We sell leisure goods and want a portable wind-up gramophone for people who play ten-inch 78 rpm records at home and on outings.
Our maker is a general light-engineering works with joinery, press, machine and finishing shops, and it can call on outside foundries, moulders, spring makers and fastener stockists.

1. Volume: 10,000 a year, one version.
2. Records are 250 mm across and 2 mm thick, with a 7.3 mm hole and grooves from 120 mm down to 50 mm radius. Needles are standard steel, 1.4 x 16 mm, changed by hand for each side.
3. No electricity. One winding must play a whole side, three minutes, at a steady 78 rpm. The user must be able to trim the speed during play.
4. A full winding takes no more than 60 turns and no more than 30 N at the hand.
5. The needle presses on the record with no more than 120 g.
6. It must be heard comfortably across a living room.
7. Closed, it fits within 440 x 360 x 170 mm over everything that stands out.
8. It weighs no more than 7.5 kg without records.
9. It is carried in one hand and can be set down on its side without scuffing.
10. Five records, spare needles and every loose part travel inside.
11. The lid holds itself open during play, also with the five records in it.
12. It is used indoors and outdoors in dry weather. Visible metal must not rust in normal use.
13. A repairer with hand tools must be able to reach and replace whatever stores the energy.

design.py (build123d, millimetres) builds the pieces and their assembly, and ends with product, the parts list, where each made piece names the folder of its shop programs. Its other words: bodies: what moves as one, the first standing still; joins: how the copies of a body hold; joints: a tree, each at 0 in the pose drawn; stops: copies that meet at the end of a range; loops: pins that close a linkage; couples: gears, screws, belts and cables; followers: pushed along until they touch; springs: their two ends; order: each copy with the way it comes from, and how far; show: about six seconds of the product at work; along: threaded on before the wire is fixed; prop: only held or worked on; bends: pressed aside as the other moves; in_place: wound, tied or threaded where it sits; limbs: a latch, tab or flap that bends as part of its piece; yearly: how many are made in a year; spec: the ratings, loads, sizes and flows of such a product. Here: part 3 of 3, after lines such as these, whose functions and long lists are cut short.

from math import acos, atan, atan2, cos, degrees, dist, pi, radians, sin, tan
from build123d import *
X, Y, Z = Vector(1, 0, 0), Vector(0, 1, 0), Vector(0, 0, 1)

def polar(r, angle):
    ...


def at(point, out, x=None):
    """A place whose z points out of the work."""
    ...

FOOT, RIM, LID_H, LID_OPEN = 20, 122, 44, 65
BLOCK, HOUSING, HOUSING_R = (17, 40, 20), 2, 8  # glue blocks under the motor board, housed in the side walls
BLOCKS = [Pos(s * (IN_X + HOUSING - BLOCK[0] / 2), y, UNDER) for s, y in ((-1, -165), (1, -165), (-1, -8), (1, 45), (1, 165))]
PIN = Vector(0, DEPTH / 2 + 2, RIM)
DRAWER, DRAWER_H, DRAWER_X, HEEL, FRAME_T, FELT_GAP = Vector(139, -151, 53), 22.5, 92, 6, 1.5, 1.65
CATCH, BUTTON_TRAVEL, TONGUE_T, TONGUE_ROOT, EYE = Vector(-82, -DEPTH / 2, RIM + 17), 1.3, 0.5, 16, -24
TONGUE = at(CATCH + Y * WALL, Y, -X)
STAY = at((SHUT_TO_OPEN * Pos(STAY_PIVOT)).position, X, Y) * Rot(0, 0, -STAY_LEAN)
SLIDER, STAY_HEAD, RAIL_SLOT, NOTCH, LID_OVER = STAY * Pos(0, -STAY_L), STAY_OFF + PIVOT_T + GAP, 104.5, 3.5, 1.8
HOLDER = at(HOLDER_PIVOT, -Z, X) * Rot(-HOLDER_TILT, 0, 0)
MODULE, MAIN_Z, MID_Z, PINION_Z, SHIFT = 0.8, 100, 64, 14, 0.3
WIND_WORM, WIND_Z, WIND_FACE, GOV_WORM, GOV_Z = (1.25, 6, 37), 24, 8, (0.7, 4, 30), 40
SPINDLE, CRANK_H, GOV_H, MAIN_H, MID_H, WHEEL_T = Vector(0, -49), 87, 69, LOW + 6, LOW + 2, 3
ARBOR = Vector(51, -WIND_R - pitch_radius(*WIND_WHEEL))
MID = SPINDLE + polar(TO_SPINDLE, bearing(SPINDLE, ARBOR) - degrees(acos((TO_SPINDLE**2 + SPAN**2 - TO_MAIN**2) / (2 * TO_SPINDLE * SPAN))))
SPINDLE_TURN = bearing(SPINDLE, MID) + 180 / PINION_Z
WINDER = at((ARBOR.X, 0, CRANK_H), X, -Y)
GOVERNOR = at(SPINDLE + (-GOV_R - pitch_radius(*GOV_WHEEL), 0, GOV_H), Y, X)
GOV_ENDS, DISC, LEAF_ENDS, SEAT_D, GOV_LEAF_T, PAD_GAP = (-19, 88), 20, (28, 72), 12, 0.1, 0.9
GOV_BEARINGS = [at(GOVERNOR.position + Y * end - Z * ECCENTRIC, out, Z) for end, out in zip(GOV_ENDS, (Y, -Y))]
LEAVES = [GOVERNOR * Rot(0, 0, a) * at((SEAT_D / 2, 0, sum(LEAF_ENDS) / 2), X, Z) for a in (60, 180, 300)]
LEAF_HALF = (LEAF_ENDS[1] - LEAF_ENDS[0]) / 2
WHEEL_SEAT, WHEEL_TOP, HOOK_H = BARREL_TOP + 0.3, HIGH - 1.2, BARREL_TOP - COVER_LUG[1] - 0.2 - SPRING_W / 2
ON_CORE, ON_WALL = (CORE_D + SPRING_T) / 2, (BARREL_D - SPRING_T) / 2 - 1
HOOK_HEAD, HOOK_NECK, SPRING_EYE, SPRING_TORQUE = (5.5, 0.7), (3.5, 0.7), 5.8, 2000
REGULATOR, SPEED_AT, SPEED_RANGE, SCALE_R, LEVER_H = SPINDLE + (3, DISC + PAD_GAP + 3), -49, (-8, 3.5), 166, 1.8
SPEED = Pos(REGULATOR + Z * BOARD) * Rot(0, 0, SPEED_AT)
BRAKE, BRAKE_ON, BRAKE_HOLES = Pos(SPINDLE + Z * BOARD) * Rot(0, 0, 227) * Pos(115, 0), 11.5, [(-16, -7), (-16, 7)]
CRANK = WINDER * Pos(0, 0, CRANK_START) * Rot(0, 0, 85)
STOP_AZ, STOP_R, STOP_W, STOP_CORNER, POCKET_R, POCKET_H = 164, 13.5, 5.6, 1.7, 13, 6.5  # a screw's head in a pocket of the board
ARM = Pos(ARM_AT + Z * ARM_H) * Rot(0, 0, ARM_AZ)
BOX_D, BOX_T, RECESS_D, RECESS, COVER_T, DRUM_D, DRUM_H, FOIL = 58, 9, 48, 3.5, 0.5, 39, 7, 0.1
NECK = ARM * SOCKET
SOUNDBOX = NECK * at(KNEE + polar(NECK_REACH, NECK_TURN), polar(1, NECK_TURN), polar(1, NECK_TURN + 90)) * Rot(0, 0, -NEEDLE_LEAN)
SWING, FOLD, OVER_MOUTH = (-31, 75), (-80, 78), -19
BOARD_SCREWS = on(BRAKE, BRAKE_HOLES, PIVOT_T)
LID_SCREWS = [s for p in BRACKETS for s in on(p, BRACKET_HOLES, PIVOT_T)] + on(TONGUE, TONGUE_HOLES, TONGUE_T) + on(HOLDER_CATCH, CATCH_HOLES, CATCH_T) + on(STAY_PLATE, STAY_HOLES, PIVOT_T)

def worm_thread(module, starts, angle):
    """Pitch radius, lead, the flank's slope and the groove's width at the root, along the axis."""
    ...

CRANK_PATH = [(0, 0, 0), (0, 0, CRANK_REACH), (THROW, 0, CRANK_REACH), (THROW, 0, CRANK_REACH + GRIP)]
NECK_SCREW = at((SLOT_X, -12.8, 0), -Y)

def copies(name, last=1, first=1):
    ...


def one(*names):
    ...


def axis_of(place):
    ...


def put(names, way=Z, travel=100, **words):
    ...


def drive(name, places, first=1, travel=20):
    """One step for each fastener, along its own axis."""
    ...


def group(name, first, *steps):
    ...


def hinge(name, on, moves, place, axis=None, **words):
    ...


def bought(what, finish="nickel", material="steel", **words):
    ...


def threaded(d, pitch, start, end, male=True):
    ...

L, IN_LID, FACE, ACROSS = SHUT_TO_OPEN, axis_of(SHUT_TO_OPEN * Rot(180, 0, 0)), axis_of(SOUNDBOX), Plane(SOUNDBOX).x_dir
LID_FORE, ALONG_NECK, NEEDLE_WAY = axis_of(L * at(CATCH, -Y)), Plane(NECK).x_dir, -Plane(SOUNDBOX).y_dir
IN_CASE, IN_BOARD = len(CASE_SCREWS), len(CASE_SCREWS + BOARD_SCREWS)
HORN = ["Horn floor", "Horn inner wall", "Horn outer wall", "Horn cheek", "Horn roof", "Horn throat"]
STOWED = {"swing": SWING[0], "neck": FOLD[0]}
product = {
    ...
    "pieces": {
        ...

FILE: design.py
        "Wood screw": bought("round-head wood screw DIN 96 2.5 x 8", **threaded(2.5, -1.1, Z * 0, Z * -8)),
        "Tee nut": bought("tee nut M4 x 8, four prongs, steel", "zinc steel", "mild steel", **threaded(4, 0.7, Z * -6.9, Z * 1.1, False)),
        "Thrust washer": bought("shim ring 8 x 14 x 1, steel, DIN 988", "steel"),
        "Striker": bought("pan-head tapping screw ISO 1481 ST2.9 x 6.5", **threaded(2.9, -1.1, Z * 0, Z * -6.5)),
        "Pad pin": bought("slotted spring pin ISO 8752 3 x 16, heavy duty, 6.32 kN", "oiled spring steel", "spring steel", flexible=True),
        "Drive pin": bought("slotted spring pin ISO 8752 2.5 x 16, heavy duty, 4.38 kN", "oiled spring steel", "spring steel", flexible=True),
        "Board screw": bought("round-head wood screw DIN 96 3 x 20", **threaded(3, -1.35, Z * -8, Z * -20)),
        "Pivot screw": bought("cone-point set screw ISO 7434 M2.5 x 12", **threaded(2.5, 0.45, Z * 12, Z * 1.25)),
        "Stud": bought("upholstery nail 16 x 8, domed", "#3d3436 paint"),

        "Tack": bought("brass nail 1.2 x 8, round head 2.4", material="brass"),
        **{f"Hinge {side} leaf": bought("piano hinge 25 x 0.8, cut to 270, steel, holes every 60", "#555b63 paint") for side in ("base", "lid")},
        "Washer": bought("large washer ISO 7093 M4", "zinc steel"),
        "Small washer": bought("large washer ISO 7093 M3"),
        "Knob screw": bought("shoulder screw 5 x 6, M4, 12.9", **threaded(4, 0.7, Z * 0, Z * -8)),
        "Needle": bought("steel gramophone needle 1.4 x 16", "steel"),

        "Record": {**bought("ten-inch 78 rpm shellac record", "#111114 plastic", "shellac"), "grams": 190, "prop": True},
    },
    "bodies": {
        "case": one("Panel"),
        "lid": one("Panel-2", "Lid left", "Lid right", "Lid front", "Lid back", "Stud-3", "Stud-4", "Hinge lid leaf", "Stay plate", "Holder catch", "Catch bezel", "Catch tongue", "Data plate")
        + copies("Dowel", 2) + copies("Record strip", 2) + copies("Hinge screw", 10, 6) + copies("Wood screw", IN_BOARD + len(LID_SCREWS), IN_BOARD + 1) + copies("Holder bracket", 2) + copies("Shoulder rivet", 5, 3) + copies("Wave washer", 4, 3) + copies("Tack", 4),
        "stay": one("Stay", "Shoulder rivet-2", "Wave washer-2"),
        "button": one("Catch button", "Button clip"),
        "holder": one("Record holder", "Left pocket", "Right pocket"),
        "drawer": one("Needle drawer"),
        "crank": one("Winding shaft", "Crank", "Knob screw"),
        "knob": one("Crank knob"),
        "arbor": one("Arbor", "Winding wheel"),
        "barrel": one("Barrel", "Barrel hook", "Barrel cover", "Barrel bush", "Main wheel", "Mainspring"),
        "middle": one("Middle pinion", "Middle wheel"),
        "turntable": one("Spindle", "Worm wheel", "Drive pin", "Platter hub", "Platter", "Platter disc", "Platter clip", "Mat", "Record"),
        "governor": one("Governor shaft", "Governor worm", "Governor collar", "Collar screw") + copies("Governor leaf", 3) + copies("Governor weight", 3) + copies("Leaf screw", 6),
        "sleeve": one("Governor sleeve") + copies("Leaf screw", 9, 7),
        "regulator": one("Regulator shaft", "Pad pin", "Governor pad", "Speed lever", "Small washer-6", "Lever screw", "Regulator clip"),
        "brake": one("Brake lever", "Brake pad"),
        "arm": one("Tone arm", "Arm pivot", "Arm bearing inner", "Arm ring", "Stop screw", "Small screw"),
        "neck": one("Swan neck", "Isolator", "Soundbox body", "Diaphragm", "Soundbox cover", "Stylus bar", "Stylus foot", "Foot screw", "Needle holder", "Thumbscrew", "Needle")
        + copies("Gasket", 2) + copies("Cover screw", 4) + copies("Pivot screw", 2) + copies("Lock nut", 2),
    },
    "joins": [[*one(a, b), how] for how, pairs in {  # the leaf screws and the small screw go in with thread lock, which is not listed
        "glue": [(f"{box} {side}", other) for box, panel in (("Base", "Panel"), ("Lid", "Panel-2")) for side in ("left", "right") for other in (panel, f"{box} front", f"{box} back")]
        + [(f"{box} {end}", panel) for box, panel in (("Base", "Panel"), ("Lid", "Panel-2")) for end in ("front", "back")]
        + [(f"Block-{k}", "Base left" if k in (1, 3) else "Base right") for k in range(1, 6)] + [*zip(copies("Foot", 4), copies("Foot block", 4))] + [(riser, "Panel") for riser in copies("Foot block", 4)]
        + [("Drawer frame", "Base front"), ("Drawer frame", "Base right"), ("Catch bezel", "Lid front"), ("Horn floor", "Panel"), ("Throat seal", "Motor board"), ("Mat", "Platter"), ("Record strip", "Panel-2"), ("Record strip-2", "Panel-2"),
           ("Brake pad", "Brake lever"), ("Governor pad", "Pad pin"), ("Isolator", "Soundbox body")],
        "press": [(f"Stud-{k}", "Base left" if k < 3 else "Lid left") for k in range(1, 5)]  # the studs are nails in pilot holes; the tacks, not listed, are driven straight into the wood
        + [("Arm bearing outer", "Arm base"), ("Arm bearing inner", "Arm pivot")]
        + [("Dowel", "Lid left"), ("Dowel-2", "Lid right"), ("Drive pin", "Spindle"), ("Pad pin", "Regulator shaft"), ("Isolator", "Swan neck")]
        + [("Spindle step", "Lower plate"), ("Barrel bush", "Main wheel"), ("Middle wheel", "Middle pinion"), ("Worm wheel", "Spindle")],  # on knurls
        "stake": [("Barrel hook", "Barrel"), *zip(copies("Shoulder rivet", 5), ("Brake plate", "Stay", "Holder bracket", "Holder bracket-2", "Stay plate"))],
        "weld": [("Barrel", "Main wheel"), ("Left pocket", "Record holder"), ("Right pocket", "Record holder"), ("Platter disc", "Platter")],  # spot welds
        "solder": [(part, "Horn floor") for part in HORN[1:4]] + [(part, "Horn roof") for part in (*HORN[1:3], "Horn throat")] + [(part, "Horn inner wall") for part in HORN[2:4]]
        + [("Stylus bar", "Needle holder"), ("Platter hub", "Platter disc"), ("Stylus bar", "Stylus foot"), ("Arm pivot", "Tone arm"), ("Governor worm", "Governor shaft")],
        "rests": [("Record", "Mat")],
    }.items() for a, b in pairs],
    "joints": [
        # The tongue's ramp snaps over the striker by itself, and the button only frees it; the rail's notch holds the open lid besides the washer
        hinge("lid", "case", "lid", at(PIN, X), range=[-LID_OVER, LID_OPEN], after={**STOWED, "button": BUTTON_TRAVEL}, holds_by=one("Wave washer-2", "Stay rail")),
        hinge("stay", "lid", "stay", STAY, range=[-114, 3]),
        {"name": "button", "type": "slide", "on": "lid", "moves": "button", "at": (L * Pos(CATCH)).position, "axis": -LID_FORE, "range": [0, BUTTON_TRAVEL]},
        hinge("holder", "lid", "holder", L * HOLDER, X, range=[-3.5, 25], holds_by=one("Holder catch", "Record holder")),
        hinge("drawer", "case", "drawer", Pos(DRAWER), range=[0, 90], holds_by=one("Drawer washer", "Needle drawer")),
        # The crank winds one way only, for 52 turns; turned backward it unscrews, and is stowed in the clip plate and the crank clip
        hinge("crank", "case", "crank", WINDER, -X, holds_by=one("Backstop", "Winding shaft")),
        hinge("knob", "crank", "knob", CRANK * Pos(CRANK_PATH[-1])),
        hinge("arbor", "case", "arbor", at(ARBOR, -Z)),
        hinge("barrel", "case", "barrel", at(ARBOR, -Z)),
        hinge("middle", "case", "middle", at(MID, Z)),
        hinge("turntable", "case", "turntable", at(SPINDLE, -Z)),
        hinge("governor", "case", "governor", GOVERNOR),
        # The weights draw the sleeve up to the pad: this far at 78 rpm, and 0.2 to 2.4 over the speed lever's range
        {"name": "sleeve", "type": "slide", "on": "governor", "moves": "sleeve", "at": GOVERNOR.position, "axis": Y, "range": [0, PAD_GAP]},
        hinge("speed", "case", "regulator", SPEED, range=SPEED_RANGE, holds_by=one("Large wave washer", "Regulator shaft")),
        hinge("brake", "case", "brake", BRAKE, range=[0, BRAKE_ON], holds_by=one("Wave washer", "Brake lever")),
        # For carrying, the neck is lowered into the horn's mouth and the arm is pushed back to its stop, under the arm clip
        hinge("swing", "case", "arm", ARM, range=SWING, after={"neck": 10}),
        # Over the record the neck rests on the needle at 0; it folds back past upright for a change of needle
        hinge("neck", "arm", "neck", NECK, ALONG_NECK, range=FOLD, after={"swing": OVER_MOUTH}, holds_by="hand"),
    ],
    "couples": [
        {"follows": "arbor", "drive": "crank", "ratio": WIND_WORM[1] / WIND_Z, "between": one("Winding wheel", "Winding shaft")},
        {"follows": "middle", "drive": "barrel", "ratio": MAIN_Z / PINION_Z, "between": one("Middle pinion", "Main wheel")},
        {"follows": "turntable", "drive": "middle", "ratio": MID_Z / PINION_Z, "between": one("Spindle", "Middle wheel")},
        {"follows": "governor", "drive": "turntable", "ratio": -GOV_Z / GOV_WORM[1], "between": one("Governor worm", "Worm wheel")},
    ],
    "loops": [{"between": ["case", "stay"], "type": "slot", "at": SLIDER.position, "axis": X, "along": Y}],
    "limbs": [{"name": "tongue", "of": "Catch tongue-1", "box": [[-6, EYE - 10, -1], [6, TONGUE_ROOT - 1, 4]], "at": (L * TONGUE * Pos(0, TONGUE_ROOT - 1, TONGUE_T / 2)).position, "axis": X, "range": [0, 7]}],
    "followers": [{"joint": "tongue", "between": one("Catch tongue", "Catch button"), "toward": -1}],
    "bends": [one("Arm clip", "Swan neck"), one("Holder catch", "Record holder")],
    "springs": [{"copy": "Mainspring-1", "from": ["arbor", ARBOR + (0, ON_CORE, HOOK_H)], "to": ["barrel", ARBOR + (0, ON_WALL, HOOK_H)]},
                *[{"copy": f"Governor leaf-{k}", "from": ["governor", (p * Pos(LEAF_HALF, 0)).position], "to": ["sleeve", (p * Pos(-LEAF_HALF, 0)).position]} for k, p in enumerate(LEAVES, 1)]],
    "stops": [{"joint": joint, "at": value, "between": one(a, b)} for joint, value, a, b in (
        ("lid", -LID_OVER, "Shoulder rivet-2", "Stay rail"), ("lid", LID_OPEN, "Lid front", "Base front"), ("speed", SPEED_RANGE[0], "Speed lever", "Speed scale"), ("speed", SPEED_RANGE[1], "Speed lever", "Speed scale"),
        ("brake", 0, "Brake lever", "Brake plate"), ("brake", BRAKE_ON, "Brake pad", "Platter"), ("sleeve", 0, "Governor sleeve", "Governor worm"), ("sleeve", PAD_GAP, "Governor sleeve", "Governor pad"),
        *[("swing", end, "Stop screw", "Motor board") for end in SWING], *[("neck", end, "Small screw", "Swan neck") for end in FOLD])],
    "order": [
        {"put": one("Panel")}, put("Base front", -Y), put("Base back", Y), put("Base left", -X), put("Base right", X), put(copies("Foot block", 4), -Z), put(copies("Foot", 4), -Z), put(copies("Stud", 2), -X),
        put(copies("Tee nut", 4), -X, 20), put("Handle", X), put(copies("Loop", 2), X), put(copies("Loop screw", 4), X),
        group("horn", HORN[0], *[put(part) for part in HORN[1:]]), put("@horn"),
        *[put(f"Block-{k}", path=[X * (HOUSING + 0.2) * (1 if block.position.X < 0 else -1), 100 * Z]) for k, block in enumerate(BLOCKS, 1)],
        group("drawer", "Drawer frame", put("Drawer washer", X), put("Needle drawer", X), put("Drawer pin")), put("@drawer", -Y, 60),
        put("Arm clip, Clip plate, Crank clip", -Y, 20), put(copies("Wood screw", 5), path=[-45 * Y, 100 * Z]), put("Striker", Y, 10),
        group("stay", "Stay", put("Wave washer-2", X), put("Stay rail", X), put("Shoulder rivet-2", X), put("Stay plate", -X), put("Shoulder rivet-5", X)),
        put("@stay", path=[5 * X, 100 * Z]), put(copies("Wood screw", 8, 6), X, 20),
        group("barrel", "Main wheel", put("Barrel"), put("Barrel hook", path=[-10 * Y, 50 * Z]), put("Barrel bush", -Z), put("Arbor"), {"put": one("Mainspring"), "in_place": "wound"},
              put("Barrel cover"), put("Winding wheel"), put("Thrust washer")),
        group("middle", "Middle pinion", put("Middle wheel", -Z)),
        group("spindle", "Spindle", put("Worm wheel")),
        *[group(f"leaf {k}", f"Governor leaf-{k}", put(f"Governor weight-{k}", axis_of(p)), put(f"Leaf screw-{k}", -axis_of(p))) for k, p in enumerate(LEAVES, 1)],
        group("governor", "Governor shaft", put("Governor worm", -Y), put("Governor sleeve", Y), put("Governor collar", Y), put("Collar screw", X),
              *[put(f"@leaf {k}", axis_of(p)) for k, p in enumerate(LEAVES, 1)], *drive("Leaf screw", LEAVES * 2, 4)),
        *[group(f"bearing {k}", f"Governor bearing-{k}", put(f"Governor ball-{k}", axis_of(p))) for k, p in enumerate(GOV_BEARINGS, 1)],
        group("regulator", "Regulator shaft", put("Pad pin", -X), put("Governor pad", -X), put("Large wave washer")),
        group("top", "Top plate", put("Thrust lug", -Z), put(copies("Lug screw", 4, 3)), put("Winder ball", X)),
        group("motor", "Lower plate", put("Spindle step"), put("Thrust ball"), put(copies("Pillar", 2) + copies("Governor post", 2)), put(copies("Frame screw", 4), -Z),
              put("@middle"), put("@barrel"), put("@spindle"), put("@regulator"), put("@top"), put(copies("Frame screw", 8, 5)), put("Regulator clip", path=[-8 * X, 50 * Z]),
              put("Winding shaft", X, 70, lead=worm_thread(*WIND_WORM)[1], at=WINDER.position), put("Winding lug", X), put("Backstop", X), put("Backstop nut", X), put("Lug screw, Lug screw-2, Lug screw-5"),
              put("@governor", -X), put("@bearing 1", -Y), put("@bearing 2", Y), put(copies("Bearing screw", 2), -X), put("Drive pin", polar(1, SPINDLE_TURN)), put(copies("Rubber washer", 3))),
        group("base", "Arm base", put("Arm bearing outer, Arm bearing inner", -Z)),
        group("arm", "Tone arm", put("Arm pivot", -Z), put("@base", -Z), put("Arm ring", -Z), put("Stop screw", polar(1, STOP_AZ))),
        group("brake", "Brake plate", put("Wave washer"), put("Brake lever"), put("Shoulder rivet"), put("Brake pad")),
        group("platter", "Platter", put("Platter disc", -Z), put("Platter hub", -Z), put("Mat")),
        group("deck", "Motor board", put("@motor", -Z), put(copies("Rubber washer", 6, 4)), put(copies("Motor spacer", 3)), put(copies("Washer", 3)), put(copies("Motor screw", 3)),
              *[put(f"Motor nut-{k}", path=[-10 * Z, 100 * way]) for k, way in enumerate((-X, X, Y), 1)], put("Throat seal", -Z),
              put("Speed scale"), put("Tack-5, Tack-6"), put("Speed lever"), put("Small washer-6"), put("Lever screw"),
              put("@brake"), *drive("Wood screw", BOARD_SCREWS, IN_CASE + 1), put("@platter"), put("@arm"), put(copies("Base screw", 3), -Z)),
        put("@deck"), put(copies("Small washer", 5)), put(copies("Board screw", 5)),
        group("crank", "Crank", put("Crank knob", X), put("Knob screw", X)), put("Entry plate", X), put(copies("Wood screw", 10, 9), X, 20), put("@crank", X),
        group("catch", "Catch bezel", put("Catch button", LID_FORE), put("Button clip", -Plane(L * at(CATCH, -Y)).x_dir)),
        group("holder", "Record holder", put("Left pocket, Right pocket", IN_LID), put("Wave washer-3", -X), put("Wave washer-4", X), put("Holder bracket", -X), put("Holder bracket-2", X),
              put("Shoulder rivet-3", X, 10), put("Shoulder rivet-4", -X, 10)),
        group("lid", "Panel-2", put(copies("Record strip", 2), IN_LID), put("Lid front", LID_FORE), put("Lid back", -LID_FORE), put("Lid left", -X), put("Lid right", X), put("Stud-3, Stud-4", -X), put(copies("Dowel", 2), IN_LID), put("@holder", IN_LID),
              put("@catch", LID_FORE), put("Catch tongue, Holder catch, Data plate", IN_LID), put(copies("Tack", 4), LID_FORE, 10), *drive("Wood screw", [L * s for s in LID_SCREWS[:-4]], IN_BOARD + 1, 10)),
        # The lid lies right open while its leaf is screwed on
        put("Hinge base leaf, Hinge lid leaf", Y), put(copies("Hinge screw", 5), Z, 13), put("@lid", -IN_LID, 50), put(copies("Hinge screw", 10, 6), path=[12.5 * IN_LID, 100 * LID_FORE, -400 * Y]),
        put(copies("Wood screw", IN_BOARD + len(LID_SCREWS), IN_BOARD + len(LID_SCREWS) - 3), path=[14 * X, -400 * Y]),
        put("Platter clip", path=[-5 * X, 30 * Z, -400 * Y]), put("Record", path=[20 * Z, -400 * Y]),
        group("stylus", "Needle holder", put("Stylus bar", -NEEDLE_WAY), put("Stylus foot", -FACE), put("Diaphragm", -FACE), put("Foot screw", -FACE)),
        group("soundbox", "Soundbox body", put("Isolator", -FACE), put("Gasket", FACE), put("@stylus", FACE), put("Gasket-2", FACE), put("Soundbox cover", FACE), put(copies("Cover screw", 4), FACE),
              put("Pivot screw", -ACROSS), put("Pivot screw-2", ACROSS), put("Lock nut", -ACROSS), put("Lock nut-2", ACROSS), put("Needle", NEEDLE_WAY), put("Thumbscrew", FACE)),
        put("Swan neck", ALONG_NECK, 20), put("Small screw", path=[6 * axis_of(NECK * NECK_SCREW), 100 * Z, -400 * Y]), put("@soundbox", FACE, 20),
    ],
    "spec": {"grams": 6500,
             "work": [{"drive": "crank", "by": "hand", "out": "arbor", "travel": 90, "newtons": SPRING_TORQUE}],
             "loads": [{"joint": "barrel", "newton_metres": SPRING_TORQUE / 1000}, {"on": "Handle-1", "newtons": 70, "way": X}],
             "flows": [{"of": "air", "bar": 0, "in": (SOUNDBOX * Pos(0, 0, -BOX_T - 3)).position, "out": [-80, 80, 64], "bore": 16}]},
    "show": [{"move": {"crank": 720, "neck": 15}, "seconds": 1.5}, {"move": {"swing": 65}, "seconds": 1}, {"move": {"neck": 0}, "seconds": 0.5},
             {"move": {"barrel": 44, "swing": 55, "sleeve": PAD_GAP}, "seconds": 3.1, "steady": True}],
}
